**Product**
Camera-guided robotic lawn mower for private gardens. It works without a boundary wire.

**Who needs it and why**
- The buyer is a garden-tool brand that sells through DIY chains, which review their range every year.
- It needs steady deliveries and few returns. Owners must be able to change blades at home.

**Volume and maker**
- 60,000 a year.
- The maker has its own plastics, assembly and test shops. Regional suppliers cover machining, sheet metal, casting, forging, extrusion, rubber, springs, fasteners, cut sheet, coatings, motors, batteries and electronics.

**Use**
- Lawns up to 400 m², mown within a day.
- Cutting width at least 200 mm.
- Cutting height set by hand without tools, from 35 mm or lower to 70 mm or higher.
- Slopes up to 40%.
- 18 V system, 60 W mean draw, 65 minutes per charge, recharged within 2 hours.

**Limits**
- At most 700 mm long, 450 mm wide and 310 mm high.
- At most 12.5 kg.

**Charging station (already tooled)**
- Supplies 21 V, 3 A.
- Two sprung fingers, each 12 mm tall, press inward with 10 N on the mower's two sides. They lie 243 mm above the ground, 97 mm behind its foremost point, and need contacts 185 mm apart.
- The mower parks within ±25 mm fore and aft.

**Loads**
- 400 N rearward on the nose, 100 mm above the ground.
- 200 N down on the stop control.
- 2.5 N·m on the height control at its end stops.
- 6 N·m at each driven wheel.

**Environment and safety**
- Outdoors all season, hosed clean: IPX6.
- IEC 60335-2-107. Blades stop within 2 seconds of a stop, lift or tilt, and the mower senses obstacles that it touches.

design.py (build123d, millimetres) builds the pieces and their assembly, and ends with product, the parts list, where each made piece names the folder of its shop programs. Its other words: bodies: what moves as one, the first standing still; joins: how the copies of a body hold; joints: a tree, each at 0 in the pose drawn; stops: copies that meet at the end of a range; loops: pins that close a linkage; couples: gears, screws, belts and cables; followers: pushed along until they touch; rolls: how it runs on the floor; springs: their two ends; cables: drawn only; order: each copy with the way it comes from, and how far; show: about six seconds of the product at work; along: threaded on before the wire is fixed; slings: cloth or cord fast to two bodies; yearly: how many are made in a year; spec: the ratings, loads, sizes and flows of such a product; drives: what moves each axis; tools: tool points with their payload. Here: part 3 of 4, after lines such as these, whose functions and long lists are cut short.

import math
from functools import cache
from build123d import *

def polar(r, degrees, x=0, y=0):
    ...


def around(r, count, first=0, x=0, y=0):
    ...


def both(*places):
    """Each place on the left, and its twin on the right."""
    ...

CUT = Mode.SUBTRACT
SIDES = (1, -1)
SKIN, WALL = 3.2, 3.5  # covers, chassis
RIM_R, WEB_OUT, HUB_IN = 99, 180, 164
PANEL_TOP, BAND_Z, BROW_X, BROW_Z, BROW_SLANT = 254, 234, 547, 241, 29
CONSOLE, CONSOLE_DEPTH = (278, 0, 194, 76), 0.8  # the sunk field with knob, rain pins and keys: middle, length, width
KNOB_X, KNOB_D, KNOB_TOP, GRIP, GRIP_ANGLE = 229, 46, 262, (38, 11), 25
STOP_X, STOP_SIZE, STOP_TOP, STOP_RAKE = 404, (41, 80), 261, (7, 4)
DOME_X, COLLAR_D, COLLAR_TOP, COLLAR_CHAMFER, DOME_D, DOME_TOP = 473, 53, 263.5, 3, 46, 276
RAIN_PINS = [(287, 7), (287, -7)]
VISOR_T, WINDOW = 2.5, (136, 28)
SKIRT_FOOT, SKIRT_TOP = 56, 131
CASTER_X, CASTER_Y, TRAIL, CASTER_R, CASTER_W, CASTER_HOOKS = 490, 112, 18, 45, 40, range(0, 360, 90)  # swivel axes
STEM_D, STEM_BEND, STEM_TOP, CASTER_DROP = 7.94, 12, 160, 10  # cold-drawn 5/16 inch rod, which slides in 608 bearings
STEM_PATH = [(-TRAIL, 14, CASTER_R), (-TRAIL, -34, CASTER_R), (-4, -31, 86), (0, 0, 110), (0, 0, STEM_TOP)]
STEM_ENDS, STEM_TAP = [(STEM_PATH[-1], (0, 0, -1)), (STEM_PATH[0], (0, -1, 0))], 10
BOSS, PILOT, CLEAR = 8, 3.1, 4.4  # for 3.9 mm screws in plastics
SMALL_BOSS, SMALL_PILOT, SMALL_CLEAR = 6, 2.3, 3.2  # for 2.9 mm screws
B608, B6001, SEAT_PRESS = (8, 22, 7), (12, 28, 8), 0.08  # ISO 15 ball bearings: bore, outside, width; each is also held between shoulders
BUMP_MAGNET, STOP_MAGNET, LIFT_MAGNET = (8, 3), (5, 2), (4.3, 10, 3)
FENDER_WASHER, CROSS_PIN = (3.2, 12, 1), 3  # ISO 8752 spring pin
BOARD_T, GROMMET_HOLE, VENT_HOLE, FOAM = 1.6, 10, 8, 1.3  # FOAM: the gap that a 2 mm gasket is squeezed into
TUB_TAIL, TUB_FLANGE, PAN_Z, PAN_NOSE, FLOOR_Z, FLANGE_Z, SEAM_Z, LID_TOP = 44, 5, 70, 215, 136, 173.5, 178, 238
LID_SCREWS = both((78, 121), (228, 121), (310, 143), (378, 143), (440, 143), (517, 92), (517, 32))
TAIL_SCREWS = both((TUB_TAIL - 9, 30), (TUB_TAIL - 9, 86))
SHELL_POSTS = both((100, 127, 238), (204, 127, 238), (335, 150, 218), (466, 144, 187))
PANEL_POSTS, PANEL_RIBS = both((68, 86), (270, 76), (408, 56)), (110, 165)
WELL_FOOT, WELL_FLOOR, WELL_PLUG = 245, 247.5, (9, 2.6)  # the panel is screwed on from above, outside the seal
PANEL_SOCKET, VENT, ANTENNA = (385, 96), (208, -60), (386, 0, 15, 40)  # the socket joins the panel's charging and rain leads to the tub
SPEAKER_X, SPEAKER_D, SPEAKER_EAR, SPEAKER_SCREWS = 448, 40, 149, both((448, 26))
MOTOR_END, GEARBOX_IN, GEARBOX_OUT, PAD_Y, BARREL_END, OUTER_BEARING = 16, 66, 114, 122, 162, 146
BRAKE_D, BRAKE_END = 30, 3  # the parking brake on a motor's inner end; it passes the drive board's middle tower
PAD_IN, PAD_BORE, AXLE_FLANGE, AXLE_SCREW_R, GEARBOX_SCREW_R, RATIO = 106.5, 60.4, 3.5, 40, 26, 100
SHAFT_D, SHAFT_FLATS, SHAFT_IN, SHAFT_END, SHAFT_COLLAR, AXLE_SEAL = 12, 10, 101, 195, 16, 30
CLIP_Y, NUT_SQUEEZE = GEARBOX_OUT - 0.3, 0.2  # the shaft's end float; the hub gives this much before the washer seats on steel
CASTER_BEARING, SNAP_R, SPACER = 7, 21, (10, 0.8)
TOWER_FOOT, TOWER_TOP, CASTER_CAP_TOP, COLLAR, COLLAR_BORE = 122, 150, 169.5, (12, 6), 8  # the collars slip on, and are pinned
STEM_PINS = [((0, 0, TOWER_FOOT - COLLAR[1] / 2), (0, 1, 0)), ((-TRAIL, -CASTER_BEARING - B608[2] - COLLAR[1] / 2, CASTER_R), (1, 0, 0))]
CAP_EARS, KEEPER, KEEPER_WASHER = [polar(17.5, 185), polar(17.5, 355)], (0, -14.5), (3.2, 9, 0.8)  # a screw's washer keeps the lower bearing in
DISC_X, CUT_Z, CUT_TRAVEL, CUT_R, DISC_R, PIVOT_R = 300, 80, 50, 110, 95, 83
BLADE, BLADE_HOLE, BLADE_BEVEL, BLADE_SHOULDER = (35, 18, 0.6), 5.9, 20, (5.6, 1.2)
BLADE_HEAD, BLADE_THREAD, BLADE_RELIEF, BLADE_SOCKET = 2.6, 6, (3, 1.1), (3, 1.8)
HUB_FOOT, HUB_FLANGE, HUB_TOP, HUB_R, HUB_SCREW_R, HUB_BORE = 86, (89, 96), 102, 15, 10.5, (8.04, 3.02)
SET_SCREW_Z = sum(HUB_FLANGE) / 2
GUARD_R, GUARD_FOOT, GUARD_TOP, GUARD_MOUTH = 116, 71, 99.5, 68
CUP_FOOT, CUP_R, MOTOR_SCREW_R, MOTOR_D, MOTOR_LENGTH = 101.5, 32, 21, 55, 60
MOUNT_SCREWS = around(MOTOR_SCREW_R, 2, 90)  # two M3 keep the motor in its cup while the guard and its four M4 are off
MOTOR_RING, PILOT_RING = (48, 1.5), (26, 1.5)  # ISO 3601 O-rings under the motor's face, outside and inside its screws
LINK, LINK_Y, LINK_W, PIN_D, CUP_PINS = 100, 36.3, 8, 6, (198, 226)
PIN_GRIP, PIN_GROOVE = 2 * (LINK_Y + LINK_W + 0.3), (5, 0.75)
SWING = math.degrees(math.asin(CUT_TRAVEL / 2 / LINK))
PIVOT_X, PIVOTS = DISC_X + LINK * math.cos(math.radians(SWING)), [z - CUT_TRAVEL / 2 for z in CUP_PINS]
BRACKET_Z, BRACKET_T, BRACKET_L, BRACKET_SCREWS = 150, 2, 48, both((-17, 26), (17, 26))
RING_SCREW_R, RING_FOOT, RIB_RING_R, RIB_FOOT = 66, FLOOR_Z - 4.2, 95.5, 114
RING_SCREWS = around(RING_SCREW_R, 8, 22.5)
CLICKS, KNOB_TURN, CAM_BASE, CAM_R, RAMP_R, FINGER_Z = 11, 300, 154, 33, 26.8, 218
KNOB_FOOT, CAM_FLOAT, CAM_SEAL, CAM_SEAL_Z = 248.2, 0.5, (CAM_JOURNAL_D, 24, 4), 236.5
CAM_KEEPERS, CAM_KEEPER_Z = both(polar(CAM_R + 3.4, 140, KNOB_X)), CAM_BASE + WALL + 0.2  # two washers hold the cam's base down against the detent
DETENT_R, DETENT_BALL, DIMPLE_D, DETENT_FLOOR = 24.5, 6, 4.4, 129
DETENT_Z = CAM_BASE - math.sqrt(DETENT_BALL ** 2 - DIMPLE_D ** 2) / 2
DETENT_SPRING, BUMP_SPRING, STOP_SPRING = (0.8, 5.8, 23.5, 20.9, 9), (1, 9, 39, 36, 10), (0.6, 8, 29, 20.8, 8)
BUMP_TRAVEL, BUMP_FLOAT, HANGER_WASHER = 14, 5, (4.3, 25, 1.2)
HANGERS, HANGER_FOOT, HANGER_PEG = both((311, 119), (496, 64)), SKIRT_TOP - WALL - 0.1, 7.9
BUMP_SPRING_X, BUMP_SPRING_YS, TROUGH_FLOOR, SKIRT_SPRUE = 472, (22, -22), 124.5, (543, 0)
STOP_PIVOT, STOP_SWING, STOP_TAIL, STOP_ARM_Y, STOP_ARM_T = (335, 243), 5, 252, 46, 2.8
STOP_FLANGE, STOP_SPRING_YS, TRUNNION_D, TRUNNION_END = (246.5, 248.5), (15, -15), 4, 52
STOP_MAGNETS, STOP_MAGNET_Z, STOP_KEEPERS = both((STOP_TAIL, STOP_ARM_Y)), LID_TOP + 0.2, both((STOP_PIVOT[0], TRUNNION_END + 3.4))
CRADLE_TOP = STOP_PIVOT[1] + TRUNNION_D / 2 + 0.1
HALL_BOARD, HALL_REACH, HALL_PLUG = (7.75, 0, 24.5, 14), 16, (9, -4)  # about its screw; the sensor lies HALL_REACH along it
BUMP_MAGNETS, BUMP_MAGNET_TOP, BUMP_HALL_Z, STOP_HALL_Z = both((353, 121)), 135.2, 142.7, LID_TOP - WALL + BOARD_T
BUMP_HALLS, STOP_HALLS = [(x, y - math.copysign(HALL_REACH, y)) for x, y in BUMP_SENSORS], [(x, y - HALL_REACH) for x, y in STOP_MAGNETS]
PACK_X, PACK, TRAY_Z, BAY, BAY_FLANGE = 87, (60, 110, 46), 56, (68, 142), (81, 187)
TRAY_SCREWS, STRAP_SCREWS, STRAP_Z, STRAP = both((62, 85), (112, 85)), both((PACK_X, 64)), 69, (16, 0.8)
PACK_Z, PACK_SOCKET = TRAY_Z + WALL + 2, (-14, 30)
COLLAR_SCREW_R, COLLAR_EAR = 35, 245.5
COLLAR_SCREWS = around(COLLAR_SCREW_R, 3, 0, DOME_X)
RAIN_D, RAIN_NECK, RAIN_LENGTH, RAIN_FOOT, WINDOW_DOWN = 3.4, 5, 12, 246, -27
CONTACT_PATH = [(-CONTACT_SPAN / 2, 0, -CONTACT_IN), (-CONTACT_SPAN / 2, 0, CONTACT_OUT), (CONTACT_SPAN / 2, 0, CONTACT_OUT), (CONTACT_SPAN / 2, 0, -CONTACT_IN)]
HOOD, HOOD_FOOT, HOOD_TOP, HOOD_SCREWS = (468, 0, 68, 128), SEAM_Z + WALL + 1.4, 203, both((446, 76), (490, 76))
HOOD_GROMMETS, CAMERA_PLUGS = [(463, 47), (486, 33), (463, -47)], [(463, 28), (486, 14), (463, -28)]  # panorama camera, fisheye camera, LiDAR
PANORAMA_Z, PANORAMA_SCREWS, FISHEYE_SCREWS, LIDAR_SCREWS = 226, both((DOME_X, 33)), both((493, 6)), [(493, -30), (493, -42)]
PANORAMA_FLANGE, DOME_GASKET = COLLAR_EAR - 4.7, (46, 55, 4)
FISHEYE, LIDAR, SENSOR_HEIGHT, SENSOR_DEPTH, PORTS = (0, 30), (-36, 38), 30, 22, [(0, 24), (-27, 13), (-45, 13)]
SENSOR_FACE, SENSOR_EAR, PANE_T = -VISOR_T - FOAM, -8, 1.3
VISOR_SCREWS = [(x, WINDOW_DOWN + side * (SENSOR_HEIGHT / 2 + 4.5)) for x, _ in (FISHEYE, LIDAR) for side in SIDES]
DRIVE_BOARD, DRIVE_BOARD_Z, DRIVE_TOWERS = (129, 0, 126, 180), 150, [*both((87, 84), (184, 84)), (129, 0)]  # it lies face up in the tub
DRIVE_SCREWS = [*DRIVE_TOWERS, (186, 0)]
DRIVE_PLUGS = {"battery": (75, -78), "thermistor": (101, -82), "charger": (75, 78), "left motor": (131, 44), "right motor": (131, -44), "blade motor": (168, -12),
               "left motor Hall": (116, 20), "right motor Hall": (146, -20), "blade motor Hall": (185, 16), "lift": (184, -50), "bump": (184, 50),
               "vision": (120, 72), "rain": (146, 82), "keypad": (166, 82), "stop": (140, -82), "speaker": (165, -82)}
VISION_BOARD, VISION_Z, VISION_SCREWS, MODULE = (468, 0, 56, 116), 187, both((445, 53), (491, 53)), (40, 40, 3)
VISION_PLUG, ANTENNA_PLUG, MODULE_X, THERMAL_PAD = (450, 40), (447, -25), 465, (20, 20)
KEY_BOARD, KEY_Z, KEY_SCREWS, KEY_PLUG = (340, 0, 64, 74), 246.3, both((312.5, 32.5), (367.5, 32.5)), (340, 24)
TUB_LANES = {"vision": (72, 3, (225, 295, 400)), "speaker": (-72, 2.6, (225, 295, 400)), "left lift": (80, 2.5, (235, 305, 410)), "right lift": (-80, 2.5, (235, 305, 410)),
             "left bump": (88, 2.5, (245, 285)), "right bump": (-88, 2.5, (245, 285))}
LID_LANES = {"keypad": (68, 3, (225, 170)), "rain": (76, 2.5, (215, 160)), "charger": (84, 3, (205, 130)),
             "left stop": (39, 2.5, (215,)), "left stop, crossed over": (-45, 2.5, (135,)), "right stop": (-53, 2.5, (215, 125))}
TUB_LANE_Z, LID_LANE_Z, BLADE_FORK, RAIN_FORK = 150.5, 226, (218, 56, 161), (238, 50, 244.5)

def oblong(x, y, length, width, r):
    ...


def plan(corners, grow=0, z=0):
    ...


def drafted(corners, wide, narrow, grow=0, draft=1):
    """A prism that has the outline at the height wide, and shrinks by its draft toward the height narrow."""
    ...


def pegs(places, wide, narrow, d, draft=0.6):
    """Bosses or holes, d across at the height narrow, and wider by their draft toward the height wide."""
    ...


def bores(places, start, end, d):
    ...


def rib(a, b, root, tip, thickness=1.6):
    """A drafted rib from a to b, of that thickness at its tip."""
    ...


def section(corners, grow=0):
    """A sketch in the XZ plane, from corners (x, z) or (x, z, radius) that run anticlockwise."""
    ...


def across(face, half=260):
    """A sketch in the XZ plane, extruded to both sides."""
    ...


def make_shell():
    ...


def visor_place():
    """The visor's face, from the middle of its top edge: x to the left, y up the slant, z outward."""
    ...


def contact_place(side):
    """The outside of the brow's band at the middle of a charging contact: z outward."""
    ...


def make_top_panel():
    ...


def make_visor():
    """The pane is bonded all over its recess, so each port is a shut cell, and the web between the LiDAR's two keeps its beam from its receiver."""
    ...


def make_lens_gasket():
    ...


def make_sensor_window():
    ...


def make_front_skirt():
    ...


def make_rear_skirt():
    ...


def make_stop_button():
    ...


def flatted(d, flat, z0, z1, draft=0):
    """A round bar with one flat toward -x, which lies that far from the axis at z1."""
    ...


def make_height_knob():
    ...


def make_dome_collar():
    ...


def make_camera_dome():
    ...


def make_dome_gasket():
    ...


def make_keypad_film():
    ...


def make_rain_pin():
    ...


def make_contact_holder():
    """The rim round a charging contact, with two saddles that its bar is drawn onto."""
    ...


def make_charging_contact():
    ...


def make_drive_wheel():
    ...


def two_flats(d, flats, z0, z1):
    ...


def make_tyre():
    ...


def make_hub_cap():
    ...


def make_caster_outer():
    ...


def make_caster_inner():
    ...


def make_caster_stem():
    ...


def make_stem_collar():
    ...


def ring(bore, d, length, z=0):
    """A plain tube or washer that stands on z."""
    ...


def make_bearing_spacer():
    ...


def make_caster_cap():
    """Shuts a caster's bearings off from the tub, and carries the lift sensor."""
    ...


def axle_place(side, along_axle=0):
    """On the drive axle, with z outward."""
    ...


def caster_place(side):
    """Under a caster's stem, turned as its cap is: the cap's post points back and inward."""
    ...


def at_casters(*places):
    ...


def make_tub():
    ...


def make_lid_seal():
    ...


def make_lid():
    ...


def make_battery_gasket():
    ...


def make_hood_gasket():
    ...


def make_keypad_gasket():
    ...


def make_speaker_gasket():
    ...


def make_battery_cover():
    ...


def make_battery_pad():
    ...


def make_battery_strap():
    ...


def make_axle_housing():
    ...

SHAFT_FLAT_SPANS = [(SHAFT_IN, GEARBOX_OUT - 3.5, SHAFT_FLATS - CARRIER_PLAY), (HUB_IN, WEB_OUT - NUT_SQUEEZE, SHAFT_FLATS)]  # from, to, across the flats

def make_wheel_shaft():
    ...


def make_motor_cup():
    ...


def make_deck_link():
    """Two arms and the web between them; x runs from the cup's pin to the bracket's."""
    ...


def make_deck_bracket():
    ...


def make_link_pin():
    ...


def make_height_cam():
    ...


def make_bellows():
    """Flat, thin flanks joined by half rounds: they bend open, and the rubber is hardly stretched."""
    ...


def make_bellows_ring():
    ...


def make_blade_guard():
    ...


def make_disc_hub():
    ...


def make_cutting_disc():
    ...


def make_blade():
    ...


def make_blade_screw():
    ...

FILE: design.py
# ---- Sensor hood and boards

def make_sensor_hood():
    """Carries the cameras, and cools the vision module."""
    shape, ceiling, board = oblong(*HOOD, 10), HOOD_TOP - WALL, VISION_Z + BOARD_T
    feet, chip = FISHEYE_SCREWS + LIDAR_SCREWS, board + MODULE[2]
    with BuildPart() as hood:
        add(drafted(shape, HOOD_FOOT, HOOD_TOP, 0, 1.5))
        fillet(hood.edges().group_by(Axis.Z)[-1], 2.5)
        add([drafted(shape, HOOD_FOOT, HOOD_FOOT + WALL, 6, 3), *pegs(HOOD_SCREWS, HOOD_FOOT, HOOD_FOOT + WALL, 13, 3)])
        add(drafted(shape, HOOD_FOOT - 1, ceiling, -2.6, 2.5), mode=CUT)
        add(pegs(PANORAMA_SCREWS, HOOD_TOP - 1, PANORAMA_Z, 6, 1.2) + [drafted(oblong(446, y, 16, 2.8, 1), HOOD_TOP - 1, HOOD_TOP + 10, 0, 2) for y in range(-40, 41, 10)])
        add(pegs(VISION_SCREWS, ceiling + 1, board, 6, 2.5) + pegs(feet, ceiling + 1, ceiling - 6.5, 6, 2.5) + [drafted(oblong(MODULE_X, 0, *THERMAL_PAD, 2), ceiling + 1, chip + 0.4, 2.4, 3)])
        add([drafted(oblong(MODULE_X, 0, *THERMAL_PAD, 2), HOOD_TOP + 1, chip + 1.2 + WALL, -0.8, 3), drafted(oblong(MODULE_X, 0, *THERMAL_PAD, 2), chip, chip + 1.2, 0.2, 3)], mode=CUT)
        add(bores(HOOD_SCREWS, HOOD_FOOT - 1, HOOD_FOOT + 4, CLEAR) + bores(HOOD_GROMMETS, ceiling - 1, HOOD_TOP + 1, GROMMET_HOLE), mode=CUT)
        for at, way in hood_taps():  # M3
            add([Solid.make_cylinder(1.5, 5.6, Plane(at, z_dir=way)), Solid.make_cylinder(1.25, 7, Plane(at, z_dir=way))], mode=CUT)
    return hood.part


def hood_taps():
    return [((x, y, z), (0, 0, way)) for places, z, way in ((PANORAMA_SCREWS, PANORAMA_Z, -1), (FISHEYE_SCREWS + LIDAR_SCREWS, HOOD_TOP, -1), (VISION_SCREWS, VISION_Z + BOARD_T, 1)) for x, y in places]


def make_thermal_pad():
    with BuildPart() as pad:  # 1.5 mm, squeezed to 1.2
        extrude(plan(oblong(MODULE_X, 0, *THERMAL_PAD, 2)), 1.5)
    return pad.part


def bare_board(size, screws, about=None):
    """A board about its middle, or about the point given."""
    x0, y0 = about or size[:2]
    with BuildPart() as board:
        extrude(plan(oblong(size[0] - x0, size[1] - y0, *size[2:], 2)), BOARD_T)
        add(bores([(x - x0, y - y0) for x, y in screws], 0, BOARD_T, SMALL_CLEAR), mode=CUT)
    return board.part


def make_drive_board():
    return bare_board(DRIVE_BOARD, DRIVE_SCREWS)


def make_vision_board():
    with BuildPart() as board:  # the cameras' plugs pass through it to sockets on its open underside
        add(bare_board(VISION_BOARD, VISION_SCREWS))
        add(bores([(x - VISION_BOARD[0], y - VISION_BOARD[1]) for x, y in HOOD_GROMMETS], 0, BOARD_T, GROMMET_HOLE), mode=CUT)
    return board.part


def make_keypad_board():
    return bare_board(KEY_BOARD, KEY_SCREWS)


def make_hall_board():
    return bare_board(HALL_BOARD, [(0, 0)], (0, 0))


def coil(wire, outside, free, fitted, coils):
    return ring(outside - 2 * wire, outside, fitted)


def make_detent_spring():
    return coil(*DETENT_SPRING)


def make_bumper_spring():
    return coil(*BUMP_SPRING)


def make_stop_spring():
    return coil(*STOP_SPRING)


# ---- Bought parts

def turned(*corners):
    with BuildPart() as part:
        revolve(section(corners), Axis.Z)
    return part.part


def screw(d, length, head, height, point):
    """A pan or button head screw with a socket; point is the length of its tip."""
    tip = 0.1 * d if point > 1 else d / 2 - point
    with BuildPart() as part:
        revolve(section([(0, -length), (tip, -length), (d / 2, point - length), (d / 2, 0), (head / 2, 0), (head / 2, 0.5 * height if point > 1 else 0.2 * height), (0.3 * head, height), (0, height)]), Axis.Z)
        with BuildSketch(Plane.XY.offset(height)):
            RegularPolygon(0.36 * d, 6)
        extrude(amount=-0.55 * height, mode=CUT)
    return part.part


def tapping_screw(d, length):
    return screw(d, length, 1.9 * d, 0.83 * d, 0.8 * d)


def button_screw(d, length):
    return screw(d, length, 1.9 * d, 0.55 * d, 0.12 * d)


def set_screw(d, length):
    with BuildPart() as part:
        revolve(section([(0, -length), (0.38 * d, -length), (d / 2, 0.12 * d - length), (d / 2, 0), (0, 0)]), Axis.Z)
        with BuildSketch():
            RegularPolygon(d / 4, 6, major_radius=False)
        extrude(amount=-0.6 * d, mode=CUT)
    return part.part


def nut(d, flats, height, collar=0):
    with BuildPart() as part:
        with BuildSketch():
            RegularPolygon(flats / 2, 6, major_radius=False)
        extrude(amount=height)
        if collar:
            add(pegs([(0, 0)], height, height + collar, 0.8 * flats, 20))
        add(bores([(0, 0)], 0, height + collar, d), mode=CUT)
    return part.part


def e_clip(groove, outside, thickness):
    with BuildPart() as clip:
        add(ring(groove, outside, thickness))
        with Locations((outside / 2, 0, 0)):
            Box(outside, 0.8 * groove, 4, mode=CUT)
    return clip.part


def bearing_rings(bore, d, width):
    """The inner ring, with the balls as a ridge on it, and the outer ring with their track."""
    r = bore / 2 + 0.16 * (d - bore)
    track = lambda gap: [(r + gap, 0), (r + gap, 0.25 * width - gap), (r + 3 + gap, 0.25 * width - gap), (r + 3 + gap, 0.75 * width + gap), (r + gap, 0.75 * width + gap), (r + gap, width)]
    return turned((bore / 2, 0), *track(0), (bore / 2, width)), turned((d / 2, 0), (d / 2, width), *track(0.06)[::-1])


def o_ring(bore, cord):
    return Solid.make_torus((bore + cord) / 2, cord / 2)


def lip_seal(bore, d, width):
    return turned((bore / 2 + 1.2, 0), (d / 2, 0), (d / 2, width), (d / 2 - 1.4, width), (d / 2 - 1.4, 1.4), (bore / 2 + 1.8, 1.4), (bore / 2 + 1.8, width - 0.5), (bore / 2 - 0.1, width - 0.5), (bore / 2 - 0.1, width - 1.5))


def grommet():
    """Split, so that it wraps round a lead whose plug has gone through the hole. Drawn shut and free: the hole and a 3 mm lead squeeze it."""
    r = GROMMET_HOLE / 2 + 0.4
    return turned((1.3, -WALL - 1.2), (r - 0.5, -WALL - 1.2), (r + 0.5, -WALL), (r, -WALL), (r, 0), (r + 1.6, 0), (r + 1.2, 1.5), (1.3, 1.5))


def vent_plug():
    r = VENT_HOLE / 2
    return turned((2.8, -WALL - 3), (r - 0.3, -WALL - 3), (r + 0.6, -WALL - 1), (r + 0.6, -WALL), (r, -WALL), (r, 0), (7, 0), (7, 3, 1), (0, 3), (0, 1.5), (2.8, 1.5))


def panel_socket():
    """With its cable plug screwed on."""
    with BuildPart() as socket:
        with BuildSketch():
            RegularPolygon(8.5, 6, major_radius=False)
        extrude(amount=4)
        add(turned((0, -12), (6, -12), (6, 7), (7.4, 7), (7.4, 18), (5.5, 19), (5, 28), (3.5, 32), (0, 32)))
    return socket.part


def antenna():
    with BuildPart() as foil:
        extrude(plan(oblong(*ANTENNA, 1), 0, LID_TOP - WALL), -0.8, (0, 0, 1))
    return foil.part


def wheel_motor():
    """With its spring-applied brake, which the rotor's shaft runs into."""
    return turned((0, BRAKE_END), (BRAKE_D / 2, BRAKE_END), (BRAKE_D / 2, MOTOR_END), (20, MOTOR_END), (21, MOTOR_END + 1), (21, GEARBOX_IN), (2.6, GEARBOX_IN), (2.6, 60.3), (11.4, 60.3), (11.4, 23.7), (2.6, 23.7),
                  (2.6, BRAKE_END + 2.7), (0, BRAKE_END + 2.7))


def wheel_rotor():
    """With the first stage's sun gear on its shaft."""
    return turned((0, BRAKE_END + 3), (2.5, BRAKE_END + 3), (2.5, 24), (11, 24), (11, 60), (2.5, 60), (2.5, 67), (4, 67), (4, 96.5), (0, 96.5))


def wheel_gearbox():
    with BuildPart() as case:
        revolve(section([(4.3, GEARBOX_IN), (22.5, GEARBOX_IN), (22.5, GEARBOX_OUT - 4), (29, GEARBOX_OUT - 4), (29, GEARBOX_OUT), (11.5, GEARBOX_OUT), (11.5, 111.7), (15.2, 111.7), (15.2, 96.8), (4.3, 96.8)]), Axis.Z)
        add(bores(around(GEARBOX_SCREW_R, 4), GEARBOX_OUT - 4, GEARBOX_OUT, SMALL_CLEAR), mode=CUT)
    return case.part


def planet_carrier():
    with BuildPart() as carrier:
        add(bores([(0, 0)], 97, 111.5, 30))
        add([two_flats(SHAFT_D + 0.04, SHAFT_FLATS + 0.04, SHAFT_IN - 0.5, 112), *bores([(0, 0)], SHAFT_FLAT_SPANS[0][1] - 0.2, 112, SHAFT_D + 0.04)], mode=CUT)
    return carrier.part


def blade_motor():
    face, r = CUP_FOOT + WALL, MOTOR_D / 2
    top = face + MOTOR_LENGTH
    with BuildPart() as case:
        revolve(section([(4.1, face - 2), (10, face - 2), (10, face), (r, face), (r, top, 2), (0, top), (0, top - 2.7), (4.1, top - 2.7), (4.1, top - 9.7), (14.4, top - 9.7), (14.4, face + 9.7), (4.1, face + 9.7)]), Axis.Z)
        add(bores(around(MOTOR_SCREW_R, 4, 45), face, face + 10, 4) + bores(MOUNT_SCREWS, face, face + 6, 3), mode=CUT)
    return case.part


def blade_rotor():
    face = CUP_FOOT + WALL
    with BuildPart() as rotor:
        add(bores([(0, 0)], HUB_TOP + 0.5, face + MOTOR_LENGTH - 3, 8) + bores([(0, 0)], face + 10, face + MOTOR_LENGTH - 10, 28) + [flatted(8, 3, HUB_FOOT, HUB_TOP + 0.5)])
        add(bores([(0, 0)], HUB_FOOT, HUB_FOOT + 11, 4), mode=CUT)
    return rotor.part


def battery_pack():
    with BuildPart() as pack:
        Box(*PACK, align=(Align.CENTER, Align.CENTER, Align.MIN))
        fillet(pack.edges(), 4)
        add(drafted(oblong(*PACK_SOCKET, 9, 16, 1), PACK[2] - 1, PACK[2] + 8, 0, 0))
    return pack.part


def feet(part, screws, z, toward):
    """Screw lugs, 2 thick, on a bought unit."""
    with BuildPart() as unit:
        add([part, *bores(screws, z, z + 2, 7), *(rib(p, toward(*p), z, z + 2, 6) for p in screws)])
        add(bores(screws, z - 1, z + 2.1, SMALL_CLEAR), mode=CUT)
    return unit.part


def speaker():
    r, z = SPEAKER_D / 2, FLOOR_Z + WALL
    body = turned((r - 3, z + FOAM), (r, z + FOAM), (r, SPEAKER_EAR + 2), (12, SPEAKER_EAR + 2), (12, z + 17), (0, z + 17), (0, z + 6), (6, z + 6))
    return feet(Pos(SPEAKER_X) * body, SPEAKER_SCREWS, SPEAKER_EAR, lambda x, y: (x, 0.7 * y))


def panorama_camera():
    z, flange = PANORAMA_Z, PANORAMA_FLANGE
    lens = turned((0, z + 12), (28, z + 12), (28, flange), (7, flange), (7, z + 20), (10, z + 22), (10, z + 31), (14, z + 33), (14, z + 39), (12, z + 39), (7, z + 44.5, 14), (0, z + 44.5))
    return feet(drafted(oblong(DOME_X, 0, 26, 26, 3), z, z + 12, 0, 0).fuse(Pos(DOME_X) * lens), PANORAMA_SCREWS, z, lambda x, y: (x, y / 3))

def front_sensor(middle, width, screws, *lenses):
    """A sealed module with two ears for the visor, on a bracket that stands on the hood."""
    back = SENSOR_FACE - SENSOR_DEPTH
    case = drafted(oblong(middle, WINDOW_DOWN, width, SENSOR_HEIGHT, 3), back, SENSOR_FACE, 0, 0).fuse(*lenses)
    ears = [p for p in VISOR_SCREWS if p[0] == middle]
    spot = lambda y, z: tuple((visor_place() * Pos(0, WINDOW_DOWN + y, z)).position)[::2]
    leg = section([(screws[0][0] + 4, HOOD_TOP + 1), (screws[0][0] + 9, HOOD_TOP + 1), spot(1 - SENSOR_HEIGHT / 2, back + 8), spot(-4, back + 1)])
    with BuildPart() as unit:
        add(visor_place() * feet(case, ears, SENSOR_EAR - 2, lambda x, y: (x, WINDOW_DOWN)))
        add([drafted(oblong(screws[0][0] + 2.5, middle, 14, 22, 2), HOOD_TOP, HOOD_TOP + 2, 0, 0), *(Pos(Y=middle + side * 8.5) * across(leg, 1.25) for side in SIDES)])
        add(bores(screws, HOOD_TOP, HOOD_TOP + 2, SMALL_CLEAR), mode=CUT)
    return unit.part


def fisheye_camera():
    lens = turned((0, -1), (9, -1), (9, 0.8), (7.5, 0.8), (4, 2.2, 8), (0, 2.2))
    return front_sensor(*FISHEYE, FISHEYE_SCREWS, Pos(FISHEYE[0], WINDOW_DOWN, SENSOR_FACE) * lens)


def lidar():
    return front_sensor(*LIDAR, LIDAR_SCREWS, *(port for x, d in PORTS[1:] for port in bores([(x, WINDOW_DOWN)], SENSOR_FACE - 1, -PANE_T - 0.5, d - 1)))


def vision_module():
    with BuildPart() as module:
        Box(*MODULE, align=(Align.CENTER, Align.CENTER, Align.MIN))
    return module.part


# ---- Assembly

DOWN = Rot(X=180)


def at(places, z, turn=Rot()):
    return [Pos(x, y, z) * turn for x, y, *_ in places]


def on_axles(along_axle=0, places=((0, 0),), turn=Rot()):
    return [axle_place(side, along_axle) * Pos(x, y) * turn for side in SIDES for x, y in places]


def on_caster_axles(y, way=1):
    """On each caster's axle, y from the wheel's middle, with z that way along it."""
    return [Plane((CASTER_X - TRAIL, side * CASTER_Y + y, CASTER_R), x_dir=(*polar(1, -20)[:1], 0, polar(1, -20)[1]), z_dir=(0, way, 0)).location for side in SIDES]


CASTERS, DECK, KNOB = both((CASTER_X, CASTER_Y)), Pos(DISC_X), Pos(KNOB_X)
PINS = [(DISC_X, z) for z in CUP_PINS] + [(PIVOT_X, z) for z in PIVOTS]
BLADE_PLACES = [DECK * Rot(Z=a) * Pos(PIVOT_R) for a in (60, 180, 300)]
HALL_PLACES = ([caster_place(side) * Pos(0, -HALL_REACH, CASTER_CAP_TOP) * Rot(Z=90) for side in SIDES]  # lift: magnet's north pole up
               + [Pos(x, y, BUMP_HALL_Z + BOARD_T) * Rot(Z=90 * side) * DOWN for (x, y), side in zip(BUMP_HALLS, SIDES)]  # bump: south pole up
               + at(STOP_HALLS, STOP_HALL_Z, Rot(Z=90) * DOWN))  # stop: north pole down
HALL_SCREWS = [p * (DOWN if k in (2, 3) else Pos(Z=BOARD_T)) for k, p in enumerate(HALL_PLACES)]
STEM_PIN_PLACES = [Pos(x, y) * Plane(spot, x_dir=x_dir, z_dir=way).location for (spot, way), x_dir in zip(STEM_PINS, ((1, 0, 0), (0, 0, 1))) for x, y in CASTERS]
LEGS = [contact_place(side) * Pos(x) for side in SIDES for x, *_ in CONTACT_PATH[1:3]]

if __name__ == "__main__":
    screw_13, screw_16, small_8, small_10, small_13 = tapping_screw(3.9, 13), tapping_screw(3.9, 16), tapping_screw(2.9, 8), tapping_screw(2.9, 9.5), tapping_screw(2.9, 13)
    m3_6, m4_8, m4_10, m4_12 = button_screw(3, 6), button_screw(4, 8), button_screw(4, 10), button_screw(4, 12)
    (inner_608, outer_608), (inner_6001, outer_6001) = bearing_rings(*B608), bearing_rings(*B6001)
    washer, fender_washer, stop_magnet, bump_magnet = ring(4.3, 12, 1), ring(*FENDER_WASHER), *(Solid.make_cylinder(d / 2, t) for d, t in (STOP_MAGNET, BUMP_MAGNET))
    wheel, tyre, hub_cap, shaft, housing = make_drive_wheel(), make_tyre(), make_hub_cap(), make_wheel_shaft(), make_axle_housing()
    stem, collar, spacer, caster_cap, caster_outer, caster_inner = make_caster_stem(), make_stem_collar(), make_bearing_spacer(), make_caster_cap(), make_caster_outer(), make_caster_inner()
    link, pin, blade, blade_screw, hall_board = make_deck_link(), make_link_pin(), make_blade(), make_blade_screw(), make_hall_board()
    contact, holder, rain_pin, bumper_spring, stop_spring = make_charging_contact(), make_contact_holder(), make_rain_pin(), make_bumper_spring(), make_stop_spring()
    swivel_bearings = at(CASTERS, TOWER_FOOT) + at(CASTERS, TOWER_TOP - B608[2])
    caster_bearings = on_caster_axles(-CASTER_BEARING, -1) + on_caster_axles(CASTER_BEARING)
    axle_bearings = on_axles(GEARBOX_OUT) + on_axles(OUTER_BEARING)
    assembly = Compound(children=[
        Location() * make_tub(),  # Tub-1
        Location() * make_lid_seal(),  # Lid seal-1
        Location() * make_lid(),  # Lid-1
        *[p * screw_13 for p in at(LID_SCREWS, FLANGE_Z, DOWN)],  # Lid screw
        *[p * grommet() for p in at(HOOD_GROMMETS, HOOD_TOP)],  # Grommet
        Pos(*PANEL_SOCKET, SEAM_Z + WALL) * panel_socket(),  # Panel socket-1
        Pos(*PANEL_SOCKET, SEAM_Z) * DOWN * nut(12, 18, 6),  # Socket nut-1
        Location() * antenna(),  # Antenna-1
        Pos(*VENT, LID_TOP) * vent_plug(),  # Vent plug-1
        Location() * make_shell(),  # Shell-1
        *[Pos(x, y, z - 2.5) * DOWN * screw_13 for x, y, z in SHELL_POSTS],  # Shell screw
        Location() * make_top_panel(),  # Top panel-1
        *[p * screw_13 for p in at(PANEL_POSTS, WELL_FLOOR)],  # Panel screw
        *[p * Solid.make_cylinder(WELL_PLUG[0] / 2 + 0.25, WELL_PLUG[1]) for p in at(PANEL_POSTS, PANEL_TOP - WELL_PLUG[1])],  # Blanking plug
        visor_place() * make_visor(),  # Visor-1
        visor_place() * Pos(0, WINDOW_DOWN, -PANE_T) * make_sensor_window(),  # Sensor window-1
        visor_place() * Pos(0, WINDOW_DOWN, -VISOR_T - 2) * make_lens_gasket(),  # Lens gasket-1
        *[visor_place() * p * small_8 for p in at(VISOR_SCREWS, SENSOR_EAR - 2, DOWN)],  # Visor screw
        Location() * make_rear_skirt(),  # Rear skirt-1
        *[p * screw_16 for p in at(TAIL_SCREWS, FLANGE_Z - 2.5, DOWN)],  # Tail screw
        Pos(DOME_X) * make_dome_collar(),  # Dome collar-1
        Pos(DOME_X) * make_camera_dome(),  # Camera dome-1
        Pos(DOME_X, 0, PANEL_TOP - SKIN - 0.4) * o_ring(56, 1.5),  # Dome seal-1
        *[p * small_8 for p in at(COLLAR_SCREWS, COLLAR_EAR - 2, DOWN)],  # Collar screw
        Pos(DOME_X, 0, PANORAMA_FLANGE) * make_dome_gasket(),  # Dome gasket-1
        Pos(*KEY_BOARD[:2], PANEL_TOP - CONSOLE_DEPTH) * make_keypad_film(),  # Keypad film-1
        Location() * make_keypad_gasket(),  # Keypad gasket-1
        *[p * rain_pin for p in at(RAIN_PINS, PANEL_TOP - CONSOLE_DEPTH)],  # Rain pin
        *[p * ring(3.2, 6, 0.8) for p in at(RAIN_PINS, RAIN_FOOT, DOWN)],  # Rain lug
        *[p * nut(3, 5.5, 2.4) for p in at(RAIN_PINS, RAIN_FOOT - 0.8, DOWN)],  # Rain nut
        *[contact_place(side) * holder for side in SIDES],  # Contact holder
        *[contact_place(side) * contact for side in SIDES],  # Charging contact
        *[p * Pos(Z=-SKIN) * DOWN * ring(4.3, 8, 0.8) for p in LEGS],  # Contact lug
        *[p * Pos(Z=-SKIN - 0.8) * DOWN * nut(4, 7, 3.2, 1.8) for p in LEGS],  # Contact nut
        Location() * make_stop_button(),  # Stop button-1
        *[p * fender_washer for p in at(STOP_KEEPERS, CRADLE_TOP)],  # Trunnion washer
        *[p * small_8 for p in at(STOP_KEEPERS, CRADLE_TOP + FENDER_WASHER[2])],  # Trunnion screw
        *[Pos(STOP_X, y, LID_TOP) * stop_spring for y in STOP_SPRING_YS],  # Stop spring
        *[p * stop_magnet for p in at(STOP_MAGNETS, STOP_MAGNET_Z)],  # Stop magnet
        *[p * bump_magnet for p in at(BUMP_MAGNETS, BUMP_MAGNET_TOP - BUMP_MAGNET[1])],  # Bump magnet
        Location() * make_front_skirt(),  # Front skirt-1
        *[Pos(BUMP_SPRING_X, y, TROUGH_FLOOR + BUMP_SPRING[1] / 2 + 0.05) * Rot(Y=90) * bumper_spring for y in BUMP_SPRING_YS],  # Bumper spring
        *[p * ring(*HANGER_WASHER) for p in at(HANGERS, HANGER_FOOT, DOWN)],  # Hanger washer
        *[p * screw_13 for p in at(HANGERS, HANGER_FOOT - HANGER_WASHER[2], DOWN)],  # Hanger screw

        *[p * wheel_motor() for p in on_axles()],  # Wheel motor
        *[p * wheel_rotor() for p in on_axles()],  # Wheel rotor
        *[p * wheel_gearbox() for p in on_axles()],  # Wheel gearbox
        *[p * planet_carrier() for p in on_axles()],  # Planet carrier
        *[p * small_13 for p in on_axles(GEARBOX_OUT - 4, around(GEARBOX_SCREW_R, 4), DOWN)],  # Gearbox screw
        *[p * housing for p in on_axles()],  # Axle housing
        *[p * o_ring(62, 2) for p in on_axles(PAD_Y + 0.55)],  # Axle O-ring
        *[p * screw_13 for p in on_axles(PAD_Y + AXLE_FLANGE, around(AXLE_SCREW_R, 4, 45))],  # Axle screw
        *[p * outer_6001 for p in axle_bearings],  # Axle bearing outer
        *[p * inner_6001 for p in axle_bearings],  # Axle bearing inner
        *[p * lip_seal(SHAFT_COLLAR, AXLE_SEAL + 0.1, 5) for p in on_axles(BARREL_END - 7)],  # Axle seal
        *[p * shaft for p in on_axles()],  # Wheel shaft
        *[p * e_clip(9, 18.5, 1.1) for p in on_axles(CLIP_Y - 1.1)],  # Shaft clip
        *[p * wheel for p in on_axles()],  # Drive wheel
        *[p * tyre for p in on_axles()],  # Tyre
        *[p * ring(10.5, 20, 2) for p in on_axles(WEB_OUT)],  # Wheel washer
        *[p * nut(10, 16, 8.4, 3) for p in on_axles(WEB_OUT + 2)],  # Wheel nut
        *[p * hub_cap for p in on_axles()],  # Hub cap

        *[p * outer_608 for p in swivel_bearings],  # Swivel bearing outer
        *[p * inner_608 for p in swivel_bearings],  # Swivel bearing inner
        *[p * spacer for p in at(CASTERS, TOWER_FOOT + B608[2]) + on_caster_axles(-CASTER_BEARING)],  # Bearing spacer
        *[p * stem for p in at(CASTERS, 0)],  # Caster stem
        *[p * Rot(X=90) * Pos(Z=-COLLAR[1] / 2) * collar for p in STEM_PIN_PLACES],  # Stem collar
        *[p * ring(CROSS_PIN - 1.2, CROSS_PIN, COLLAR[0], -COLLAR[0] / 2) for p in STEM_PIN_PLACES],  # Collar pin
        *[p * washer for p in at(CASTERS, STEM_TOP) + on_caster_axles(STEM_PATH[0][1])],  # Stem washer
        *[p * ring(*LIFT_MAGNET) for p in at(CASTERS, STEM_TOP + 1)],  # Lift magnet
        *[p * m4_12 for p in at(CASTERS, STEM_TOP + 4)],  # Stem screw
        *[p * caster_outer for p in on_caster_axles(0, -1)],  # Caster outer
        *[p * caster_inner for p in on_caster_axles(0)],  # Caster inner
        *[p * outer_608 for p in caster_bearings],  # Caster bearing outer
        *[p * inner_608 for p in caster_bearings],  # Caster bearing inner
        *[p * m4_8 for p in on_caster_axles(STEM_PATH[0][1] + 1)],  # Caster screw
        *[p * o_ring(23, 1.5) for p in at(CASTERS, TOWER_TOP + 0.4)],  # Cap O-ring
        *[caster_place(side) * caster_cap for side in SIDES],  # Caster cap
        *[p * small_10 for p in at(at_casters(*CAP_EARS), TOWER_TOP + 3)],  # Cap screw
        *[p * ring(*KEEPER_WASHER) for p in at(at_casters(KEEPER), TOWER_FOOT, DOWN)],  # Keeper washer
        *[p * small_10 for p in at(at_casters(KEEPER), TOWER_FOOT - KEEPER_WASHER[2], DOWN)],  # Keeper screw

        KNOB * make_height_cam(),  # Height cam-1
        KNOB * Rot(Z=GRIP_ANGLE) * make_height_knob(),  # Height knob-1
        KNOB * Pos(Z=CAM_SEAL_Z) * lip_seal(CAM_SEAL[0], CAM_SEAL[1] + 0.1, CAM_SEAL[2]),  # Cam seal-1
        *[p * fender_washer for p in at(CAM_KEEPERS, CAM_KEEPER_Z)],  # Cam washer
        *[p * small_10 for p in at(CAM_KEEPERS, CAM_KEEPER_Z + FENDER_WASHER[2])],  # Cam screw
        KNOB * Pos(-DETENT_R, 0, DETENT_Z) * Solid.make_sphere(DETENT_BALL / 2),  # Detent ball-1
        KNOB * Pos(-DETENT_R, 0, DETENT_FLOOR) * make_detent_spring(),  # Detent spring-1
        Pos(PIVOT_X) * make_deck_bracket(),  # Deck bracket-1
        *[Pos(PIVOT_X) * p * screw_13 for p in at(BRACKET_SCREWS, BRACKET_Z + BRACKET_T)],  # Bracket screw
        *[DECK * Pos(Z=z) * Rot(Y=SWING) * link for z in CUP_PINS],  # Deck link
        *[Pos(x, PIN_GRIP / 2, z) * Rot(X=90) * pin for x, z in PINS],  # Link pin
        *[Pos(x, -PIN_GRIP / 2, z) * Rot(X=90) * e_clip(5, 11, 0.7) for x, z in PINS],  # Pin clip
        DECK * make_motor_cup(),  # Motor cup-1
        DECK * Pos(Z=CUP_FOOT + WALL - 0.55) * o_ring(*MOTOR_RING),  # Motor O-ring-1
        DECK * Pos(Z=CUP_FOOT + WALL - 0.55) * o_ring(*PILOT_RING),  # Pilot O-ring-1
        DECK * blade_motor(),  # Blade motor-1
        DECK * blade_rotor(),  # Blade rotor-1
        *[DECK * p * button_screw(3, 8) for p in at(MOUNT_SCREWS, CUP_FOOT, DOWN)],  # Mount screw
        DECK * Pos(Z=HUB_TOP) * DOWN * lip_seal(12, 22.1, 5),  # Spindle seal-1
        DECK * make_bellows(),  # Bellows-1
        DECK * make_bellows_ring(),  # Bellows ring-1
        *[DECK * p * screw_13 for p in at(RING_SCREWS, RING_FOOT, DOWN)],  # Ring screw
        DECK * make_blade_guard(),  # Blade guard-1
        *[DECK * p * button_screw(4, 16) for p in at(around(MOTOR_SCREW_R, 4, 45), GUARD_TOP - 2.5, DOWN)],  # Motor screw
        DECK * make_disc_hub(),  # Disc hub-1
        DECK * Pos(Z=HUB_FOOT) * DOWN * washer,  # Hub washer-1
        DECK * Pos(Z=HUB_FOOT - 1) * DOWN * m4_10,  # Hub screw-1
        DECK * Pos(-13, 0, SET_SCREW_Z) * Rot(Y=-90) * set_screw(4, 10),  # Set screw-1
        DECK * make_cutting_disc(),  # Cutting disc-1
        *[DECK * p * m4_10 for p in at(around(HUB_SCREW_R, 3), HUB_FLANGE[0] - WALL, DOWN)],  # Disc screw
        *[p * Pos(Z=CUT_Z + BLADE_SHOULDER[1]) * DOWN * ring(4, 5, 6, -6) for p in BLADE_PLACES],  # Blade insert
        *[p * Pos(Z=CUT_Z + 0.05) * blade for p in BLADE_PLACES],  # Blade
        *[p * Pos(Z=CUT_Z) * blade_screw for p in BLADE_PLACES],  # Blade screw

        Location() * make_battery_cover(),  # Battery cover-1
        Location() * make_battery_gasket(),  # Battery gasket-1
        Location() * make_battery_pad(),  # Battery pad-1
        Pos(PACK_X, 0, PACK_Z) * battery_pack(),  # Battery-1
        Pos(PACK_X) * make_battery_strap(),  # Battery strap-1
        *[p * small_10 for p in at(STRAP_SCREWS, STRAP_Z + STRAP[1])],  # Strap screw
        *[p * screw_13 for p in at(TRAY_SCREWS, PAN_Z - FOAM - WALL, DOWN)],  # Cover screw
        Pos(*DRIVE_BOARD[:2], DRIVE_BOARD_Z) * make_drive_board(),  # Drive board-1
        *[p * small_10 for p in at(DRIVE_SCREWS, DRIVE_BOARD_Z + BOARD_T)],  # Drive board screw
        *[p * hall_board for p in HALL_PLACES],  # Hall board
        *[p * small_10 for p in HALL_SCREWS],  # Hall screw
        Pos(*KEY_BOARD[:2], KEY_Z) * make_keypad_board(),  # Keypad board-1
        *[p * small_10 for p in at(KEY_SCREWS, KEY_Z + BOARD_T)],  # Keypad screw
        Pos(SPEAKER_X, 0, FLOOR_Z + WALL) * make_speaker_gasket(),  # Speaker gasket-1
        Location() * speaker(),  # Speaker-1
        *[p * small_10 for p in at(SPEAKER_SCREWS, SPEAKER_EAR + 2)],  # Speaker screw
        Location() * make_sensor_hood(),  # Sensor hood-1
        Location() * make_hood_gasket(),  # Hood gasket-1
        *[p * screw_13 for p in at(HOOD_SCREWS, HOOD_FOOT + WALL)],  # Hood screw
        Pos(*VISION_BOARD[:2], VISION_Z) * make_vision_board(),  # Vision board-1
        Pos(MODULE_X, 0, VISION_Z + BOARD_T) * vision_module(),  # Vision module-1
        Pos(Z=VISION_Z + BOARD_T + MODULE[2]) * make_thermal_pad(),  # Thermal pad-1
        *[p * m3_6 for p in at(VISION_SCREWS, VISION_Z, DOWN)],  # Vision screw
        Location() * panorama_camera(),  # Panorama camera-1
        Location() * fisheye_camera(),  # Fisheye camera-1
        Location() * lidar(),  # Lidar-1
        *[p * m3_6 for p in at(PANORAMA_SCREWS, PANORAMA_Z + 2) + at(FISHEYE_SCREWS + LIDAR_SCREWS, HOOD_TOP + 2)],  # Camera screw
    ])


# ---- Product

def made(name, material, finish, **more):
    return {name: {"folder": name.lower().replace(" ", "_"), "material": material, "finish": finish, **more}}


def bought(what, *names, **more):
    return {name: {"bought": what, **more} for name in names}


def thread(male, d, pitch, start, end):
    return {"male": male, "d": d, "pitch": pitch, "from": list(start), "to": list(end)}


def n(name, *numbers):
    """Copies of a piece by their numbers; a range stands for all of its numbers."""
    return [f"{name}-{k}" for item in numbers for k in (item if isinstance(item, range) else [item])]


def every(name, count):
    return n(name, range(1, count + 1))


def put(copies, way=None, travel=30, **more):
    copies = [copies] if isinstance(copies, str) else copies
    return {"put": copies, **({"from": list(way), "travel": travel} if way else {}), **more}


def group(name, steps, way, travel):
    return [{"group": name, "steps": steps}, put("@" + name, way, travel)]


def lead(d, finish, *points):
    """A cable through points (x, y, z); (x, y, z, body) where it is not held by the frame, and (x, y, z, body, way) where its way is fixed."""
    spots = [Vector(p[:3]) for p in points]
    ways = [((p - a).normalized() if a != p else Vector()) + ((b - p).normalized() if b != p else Vector()) for a, p, b in zip(spots[:1] + spots, spots, spots[1:] + spots[-1:])]
    return {"d": d, "finish": finish, "through": [[p[3] if p[3:] else "frame", list(p[:3]), p[4] if p[4:] else [round(v, 3) for v in w.normalized()]] for p, w in zip(points, ways)]}


def straight(way, *points):
    return [(*p, "frame", way) for p in points]


def plug(name, rise):
    """A lead's first two points, up from its plug on the drive board."""
    return straight(UP, *((*DRIVE_PLUGS[name], DRIVE_BOARD_Z + BOARD_T + up) for up in (0, rise)))


def lane(name):
    """A lead's points through its forks, going forward."""
    (y, _, xs), z = (TUB_LANES[name], TUB_LANE_Z) if name in TUB_LANES else (LID_LANES[name], LID_LANE_Z)
    return straight(AHEAD, (min(xs) - 5, y, z), (max(xs) + 5, y, z))


def hall_end(k):
    """A lead's last two points, into the plug on a Hall board."""
    way = [round(v, 3) for v in HALL_PLACES[k].y_axis.direction]
    return straight(way, *(tuple((HALL_PLACES[k] * Pos(HALL_PLUG[0], y, BOARD_T + 1.5)).position) for y in (HALL_PLUG[1] - 6, HALL_PLUG[1] - 2)))


UP, BELOW, LEFT, RIGHT, AHEAD, BACK = (0, 0, 1), (0, 0, -1), (0, 1, 0), (0, -1, 0), (1, 0, 0), (-1, 0, 0)
HANDS = [(1, "left", 1), (2, "right", -1)]
DARK, GREY, BLACK = "#353537 plastic", "#48494d plastic", "#232324 plastic"
GEARMOTOR = "brushless motor 18 V 25 W with Hall sensors, spring-applied brake 18 V 0.05 Nm and planetary gearbox 100:1"
BLADE_MOTOR = "brushless motor 18 V 60 W with Hall sensors, 55 x 60, 8 mm shaft with a flat"
FACE, STEEL = CUP_FOOT + WALL, {"material": "steel", "finish": "steel"}
SEALED = {"material": "steel", "finish": "blackened steel"}

pieces = {
    **made("Shell", "ASA", "#f1f2f4 plastic"), **made("Top panel", "ASA", GREY), **made("Visor", "ASA", BLACK), **made("Sensor window", "PC", "clear"),
    **made("Front skirt", "ASA", DARK), **made("Rear skirt", "PP", DARK), **made("Dome collar", "ASA", DARK), **made("Camera dome", "PC", "clear"),
    **made("Stop button", "ASA", "#e0281e plastic"), **made("Height knob", "ASA", DARK), **made("Keypad film", "PET", BLACK, flexible=True), **made("Contact holder", "ASA", DARK),
    **made("Rain pin", "stainless steel 304", "stainless steel", threads=[thread(True, 3, 0.5, (0, 0, -RAIN_LENGTH), (0, 0, -RAIN_NECK - 1))]),
    **made("Charging contact", "brass C260", "nickel", threads=[thread(True, 4, 0.7, p, (p[0], 0, -1)) for p in CONTACT_PATH[::3]]),
    **made("Tub", "PP-GF30", DARK), **made("Lid", "PC-ABS", DARK), **made("Lid seal", "silicone", "#c8c8c4 rubber"),
    **made("Battery cover", "PP-GF30", DARK), **made("Battery strap", "stainless steel 304", "stainless steel"), **made("Battery pad", "foam", "black foam"),
    **made("Battery gasket", "foam", "black foam"), **made("Hood gasket", "foam", "black foam"), **made("Keypad gasket", "foam", "black foam"), **made("Speaker gasket", "foam", "black foam"),
    **made("Lens gasket", "foam", "black foam"), **made("Dome gasket", "foam", "black foam"),
    **made("Axle housing", "PA6-GF30", BLACK),
    **made("Wheel shaft", "stainless steel 303", "stainless steel", threads=[thread(True, 10, 1.5, (0, 0, SHAFT_END), (0, 0, WEB_OUT - NUT_SQUEEZE + 3))]),
    **made("Drive wheel", "PA6-GF30", DARK), **made("Tyre", "TPE", "#353537 rubber"), **made("Hub cap", "ASA", DARK),
    **made("Caster stem", "stainless steel 304", "stainless steel", threads=[thread(False, 4, 0.7, p, Vector(p) + Vector(way) * STEM_TAP) for p, way in STEM_ENDS]),
    **made("Stem collar", "stainless steel 303", "stainless steel"), **made("Bearing spacer", "stainless steel 304", "stainless steel"),
    **made("Caster outer", "PP", BLACK), **made("Caster inner", "PP", BLACK), **made("Caster cap", "PC-ABS", BLACK),
    **made("Height cam", "acetal (POM)", "#e8e6de plastic"), **made("Deck bracket", "galvanised steel DX51D", "zinc steel"), **made("Deck link", "PA6-GF30", BLACK),
    **made("Link pin", "cold-heading steel C10C", "zinc steel"), **made("Motor cup", "PP-GF30", BLACK), **made("Bellows", "rubber EPDM", "black rubber"),
    **made("Bellows ring", "PA6-GF30", BLACK), **made("Blade guard", "PP-GF30", BLACK), **made("Cutting disc", "PA6-GF30", BLACK),
    **made("Disc hub", "aluminium 6061-T6", "aluminium", threads=[thread(False, 4, 0.7, (x, y, HUB_FLANGE[0]), (x, y, HUB_FLANGE[1])) for x, y in around(HUB_SCREW_R, 3)]
           + [thread(False, 4, 0.7, (-HUB_R, 0, SET_SCREW_Z), (-HUB_BORE[1], 0, SET_SCREW_Z))]),
    **made("Blade", "stainless steel 420", "stainless steel"),
    **made("Blade screw", "bolt steel 23MnB4", "zinc steel", threads=[thread(True, 4, 0.7, (0, 0, BLADE_SHOULDER[1] + BLADE_THREAD), (0, 0, BLADE_SHOULDER[1] + BLADE_RELIEF[1]))]),
    **made("Sensor hood", "aluminium A380", "aluminium", threads=[thread(False, 3, 0.5, p, Vector(p) + Vector(way) * 5.6) for p, way in hood_taps()]),
    **made("Thermal pad", "silicone", "#6f8fb8 rubber"),
    **made("Drive board", "FR4", "green"), **made("Vision board", "FR4", "green"), **made("Keypad board", "FR4", "green"), **made("Hall board", "FR4", "green"),
    **made("Detent spring", "stainless steel 304", "stainless steel"), **made("Bumper spring", "stainless steel 304", "stainless steel"), **made("Stop spring", "stainless steel 304", "stainless steel"),

    **bought(GEARMOTOR, "Wheel motor", material="steel", finish="zinc steel", grams=290), **bought(GEARMOTOR, "Wheel rotor", **STEEL, grams=100),
    **bought(GEARMOTOR, "Wheel gearbox", material="steel", finish="blackened steel", grams=330), **bought(GEARMOTOR, "Planet carrier", **STEEL, grams=80),
    **bought(BLADE_MOTOR, "Blade motor", material="steel", finish="aluminium", grams=400, threads=[thread(False, 4, 0.7, (x, y, FACE), (x, y, FACE + 10)) for x, y in around(MOTOR_SCREW_R, 4, 45)]
             + [thread(False, 3, 0.5, (x, y, FACE), (x, y, FACE + 6)) for x, y in MOUNT_SCREWS]),
    **bought(BLADE_MOTOR, "Blade rotor", **STEEL, grams=170, threads=[thread(False, 4, 0.7, (0, 0, HUB_FOOT), (0, 0, HUB_FOOT + 11))]),
    **bought("lithium-ion battery pack 18 V 4 Ah 72 Wh, five 21700 cells, with protection board, thermistor, fuse and keyed socket", "Battery", material="ABS", finish="#1f4f8f plastic", grams=560),
    **bought("360 degree camera module 5 V 1 W, M12 x 0.5 lens, sealed, with flange, lead and plug", "Panorama camera", material="aluminium", finish="black plastic", grams=55),
    **bought("150 degree fisheye camera module 5 V 1 W, M12 x 0.5 lens, sealed, with bracket, lead and plug", "Fisheye camera", material="aluminium", finish="black plastic", grams=38),
    **bought("time-of-flight LiDAR module 5 V 1.5 W, sealed, with bracket, lead and plug", "Lidar", material="aluminium", finish="black plastic", grams=50),
    **bought("vision system-on-module 5 V 4 W with Wi-Fi and Bluetooth, 40 x 40, castellated", "Vision module", material="steel", finish="nickel", grams=12),
    **bought("waterproof speaker 8 ohm 2 W, 40 mm", "Speaker", material="ABS", finish="black plastic", grams=28),
    **bought("snap-in pressure vent with ePTFE membrane and seal, for an 8 mm hole", "Vent plug", material="PA6", finish="black plastic", grams=0.7),
    **bought("split sealing grommet for a 3 mm cable and a 10 mm hole in a 3.5 mm wall", "Grommet", material="rubber EPDM", finish="black rubber", grams=0.7),
    **bought("sealed panel socket M12 x 1, 4 poles, 4 A, IP67, with its cable plug", "Panel socket", material="PA6", finish="black plastic", grams=14, threads=[thread(True, 12, 1, (0, 0, -12), (0, 0, -1))]),
    **bought("self-adhesive 2.4 GHz antenna 40 x 15 with coaxial lead and U.FL plug", "Antenna", material="PET", finish="black plastic", grams=1),
    **bought("flush rubber blanking plug for a 9 mm hole", "Blanking plug", material="rubber EPDM", finish="#48494d rubber", grams=0.2),
    **bought("spring pin ISO 8752 3 x 12, stainless", "Collar pin", material="stainless spring steel 301", finish="stainless steel", grams=0.4),
    **bought("radial shaft seal 16 x 24 x 4", "Cam seal", material="rubber NBR", finish="black rubber", grams=1.5),
    **bought("radial shaft seal 16 x 30 x 5", "Axle seal", material="rubber NBR", finish="black rubber", grams=3),
    **bought("radial shaft seal 12 x 22 x 5", "Spindle seal", material="rubber NBR", finish="black rubber", grams=2),
    **bought("NdFeB ring magnet 10 x 4.3 x 3, N35", "Lift magnet", material="steel", finish="nickel", grams=1.4),
    **bought("large washer ISO 7093 M4, stainless", "Stem washer", "Hub washer", material="stainless steel 304", finish="stainless steel", grams=0.8),
    **bought("large washer ISO 7093 M3, stainless", "Keeper washer", material="stainless steel 304", finish="stainless steel", grams=0.35),
    **bought("fender washer 4.3 x 25 x 1.2, stainless", "Hanger washer", material="stainless steel 304", finish="stainless steel", grams=4.5),
    **bought("fender washer 3.2 x 12 x 1, stainless", "Cam washer", "Trunnion washer", material="stainless steel 304", finish="stainless steel", grams=0.8),
    **bought("ring terminal M3, tinned", "Rain lug", material="copper", finish="tin", grams=0.15),
    **bought("ring terminal M4, tinned", "Contact lug", material="copper", finish="tin", grams=0.26),
    **bought("ball bearing 6001-2RS", "Axle bearing outer", **SEALED, grams=12), **bought("ball bearing 6001-2RS", "Axle bearing inner", **STEEL, grams=9),
    **bought("ball bearing 608-2RS", "Swivel bearing outer", "Caster bearing outer", **SEALED, grams=7), **bought("ball bearing 608-2RS", "Swivel bearing inner", "Caster bearing inner", **STEEL, grams=5),
    **bought("TAPPING 3.9x13", "Lid screw", "Shell screw", "Hanger screw", "Axle screw", "Bracket screw", "Ring screw", "Cover screw", "Hood screw", "Panel screw"),
    **bought("TAPPING 3.9x16", "Tail screw"), **bought("TAPPING 2.9x13", "Gearbox screw"), **bought("TAPPING 2.9x8", "Collar screw", "Visor screw", "Trunnion screw"),
    **bought("TAPPING 2.9x9.5", "Cap screw", "Keeper screw", "Strap screw", "Drive board screw", "Hall screw", "Keypad screw", "Speaker screw", "Cam screw"),
    # Bought screws are stainless; those with metric threads, and the blade screws, carry a thread-locking patch, which their names leave out
    **bought("ISO7380 M3x6", "Vision screw", "Camera screw"), **bought("ISO7380 M3x8", "Mount screw"), **bought("ISO7380 M4x8", "Caster screw"), **bought("ISO7380 M4x10", "Hub screw", "Disc screw"),
    **bought("ISO7380 M4x12", "Stem screw"), **bought("ISO7380 M4x16", "Motor screw"), **bought("ISO4026 M4x10", "Set screw"),
    **bought("INSERT M4x6", "Blade insert"), **bought("ISO10511 M4", "Contact nut"), **bought("ISO4032 M3", "Rain nut"), **bought("ISO4035 M12x1", "Socket nut"),
    **bought("ISO7040 M10", "Wheel nut"), **bought("ISO7089 M10", "Wheel washer"), **bought("DIN6799 9", "Shaft clip"), **bought("DIN6799 5", "Pin clip"),
    **bought("ORING 56x1.5", "Dome seal"), **bought("ORING 62x2", "Axle O-ring"), **bought("ORING 23x1.5", "Cap O-ring"), **bought("ORING 48x1.5", "Motor O-ring"), **bought("ORING 26x1.5", "Pilot O-ring"),
    **bought("MAGNET 8x3", "Bump magnet"), **bought("MAGNET 5x2", "Stop magnet"), **bought("BALL 6", "Detent ball"),
}

bodies = {
    "frame": ["Tub-1"], "bumper": ["Front skirt-1", *every("Bump magnet", 2)], "stop button": ["Stop button-1", *every("Stop magnet", 2)], "knob": ["Height cam-1", "Height knob-1"], "detent": ["Detent ball-1"],
    "lower link": ["Deck link-1"], "upper link": ["Deck link-2"],
    "deck": ["Motor cup-1", "Motor O-ring-1", "Pilot O-ring-1", "Blade motor-1", *every("Mount screw", 2), "Spindle seal-1", "Blade guard-1", *every("Motor screw", 4), *n("Link pin", 1, 2), *n("Pin clip", 1, 2)],
    "disc": ["Blade rotor-1", "Disc hub-1", "Hub washer-1", "Hub screw-1", "Set screw-1", "Cutting disc-1", *every("Disc screw", 3), *every("Blade insert", 3), *every("Blade screw", 3)],
    **{f"blade {k}": n("Blade", k) for k in (1, 2, 3)},
}
joints = [
    {"name": "height", "type": "hinge", "on": "frame", "moves": "knob", "at": [KNOB_X, 0, CAM_BASE], "axis": UP, "range": [0, KNOB_TURN], "holds_by": ["Detent ball-1", "Height cam-1"]},
    {"name": "detent", "type": "slide", "on": "frame", "moves": "detent", "at": [KNOB_X - DETENT_R, 0, DETENT_Z], "axis": UP, "range": [-1.2, 0]},
    {"name": "deck lift", "type": "hinge", "on": "frame", "moves": "lower link", "at": [PIVOT_X, 0, PIVOTS[0]], "axis": LEFT},
    {"name": "deck level", "type": "hinge", "on": "lower link", "moves": "deck", "at": [DISC_X, 0, CUP_PINS[0]], "axis": LEFT},
    {"name": "upper link", "type": "hinge", "on": "frame", "moves": "upper link", "at": [PIVOT_X, 0, PIVOTS[1]], "axis": LEFT},
    {"name": "disc", "type": "hinge", "on": "deck", "moves": "disc", "at": [DISC_X, 0, FACE], "axis": UP},
    *({"name": f"blade {k}", "type": "hinge", "on": "disc", "moves": f"blade {k}", "at": [*polar(PIVOT_R, 120 * k - 60, DISC_X), CUT_Z], "axis": UP} for k in (1, 2, 3)),
    {"name": "bump", "type": "slide", "on": "frame", "moves": "bumper", "at": [HANGERS[2][0], 0, SKIRT_TOP], "axis": BACK, "range": [0, BUMP_TRAVEL]},
    {"name": "stop", "type": "hinge", "on": "frame", "moves": "stop button", "at": [STOP_PIVOT[0], 0, STOP_PIVOT[1]], "axis": LEFT, "range": [0, STOP_SWING]},
]
joins = [
    ["Vent plug-1", "Lid-1", "snap"], ["Speaker gasket-1", "Speaker-1", "glue"], ["Hood gasket-1", "Lid-1", "glue"], ["Sensor window-1", "Visor-1", "glue"], ["Camera dome-1", "Dome collar-1", "glue"],
    ["Keypad film-1", "Top panel-1", "glue"], ["Keypad gasket-1", "Top panel-1", "glue"], ["Lens gasket-1", "Visor-1", "glue"], ["Dome gasket-1", "Panorama camera-1", "glue"], ["Antenna-1", "Lid-1", "glue"],
    ["Cam seal-1", "Lid-1", "press"], *([c, "Top panel-1", "press"] for c in every("Blanking plug", len(PANEL_POSTS))),
    *([c, "Stop button-1", "glue"] for c in every("Stop magnet", 2)), ["Spindle seal-1", "Motor cup-1", "press"], ["Vision module-1", "Vision board-1", "solder"],
    *([c, "Front skirt-1", "glue"] for c in every("Bump magnet", 2)), *([c, "Top panel-1", "press"] for c in every("Rain pin", 2)),
    *([c, "Cutting disc-1", "press"] for c in every("Blade insert", 3)),  # knurled inserts, set in hot
    *([c, "Tub-1", "press"] for c in every("Swivel bearing outer", 4)), *([f"Pin clip-{k}", f"Link pin-{k}", "snap"] for k in range(1, 5)),
]
drives = [{"joint": "disc", "by": ["Blade motor-1", "Blade rotor-1"], "rated": 0.25, "peak": 0.6, "speed": 2250 * 6}]
couples = [{"follows": "deck lift", "drive": "height", "ratio": -2 * SWING / KNOB_TURN, "between": ["Motor cup-1", "Height cam-1"]}]
stops, wheel_steps, caster_steps, late_steps = [], [], [], []
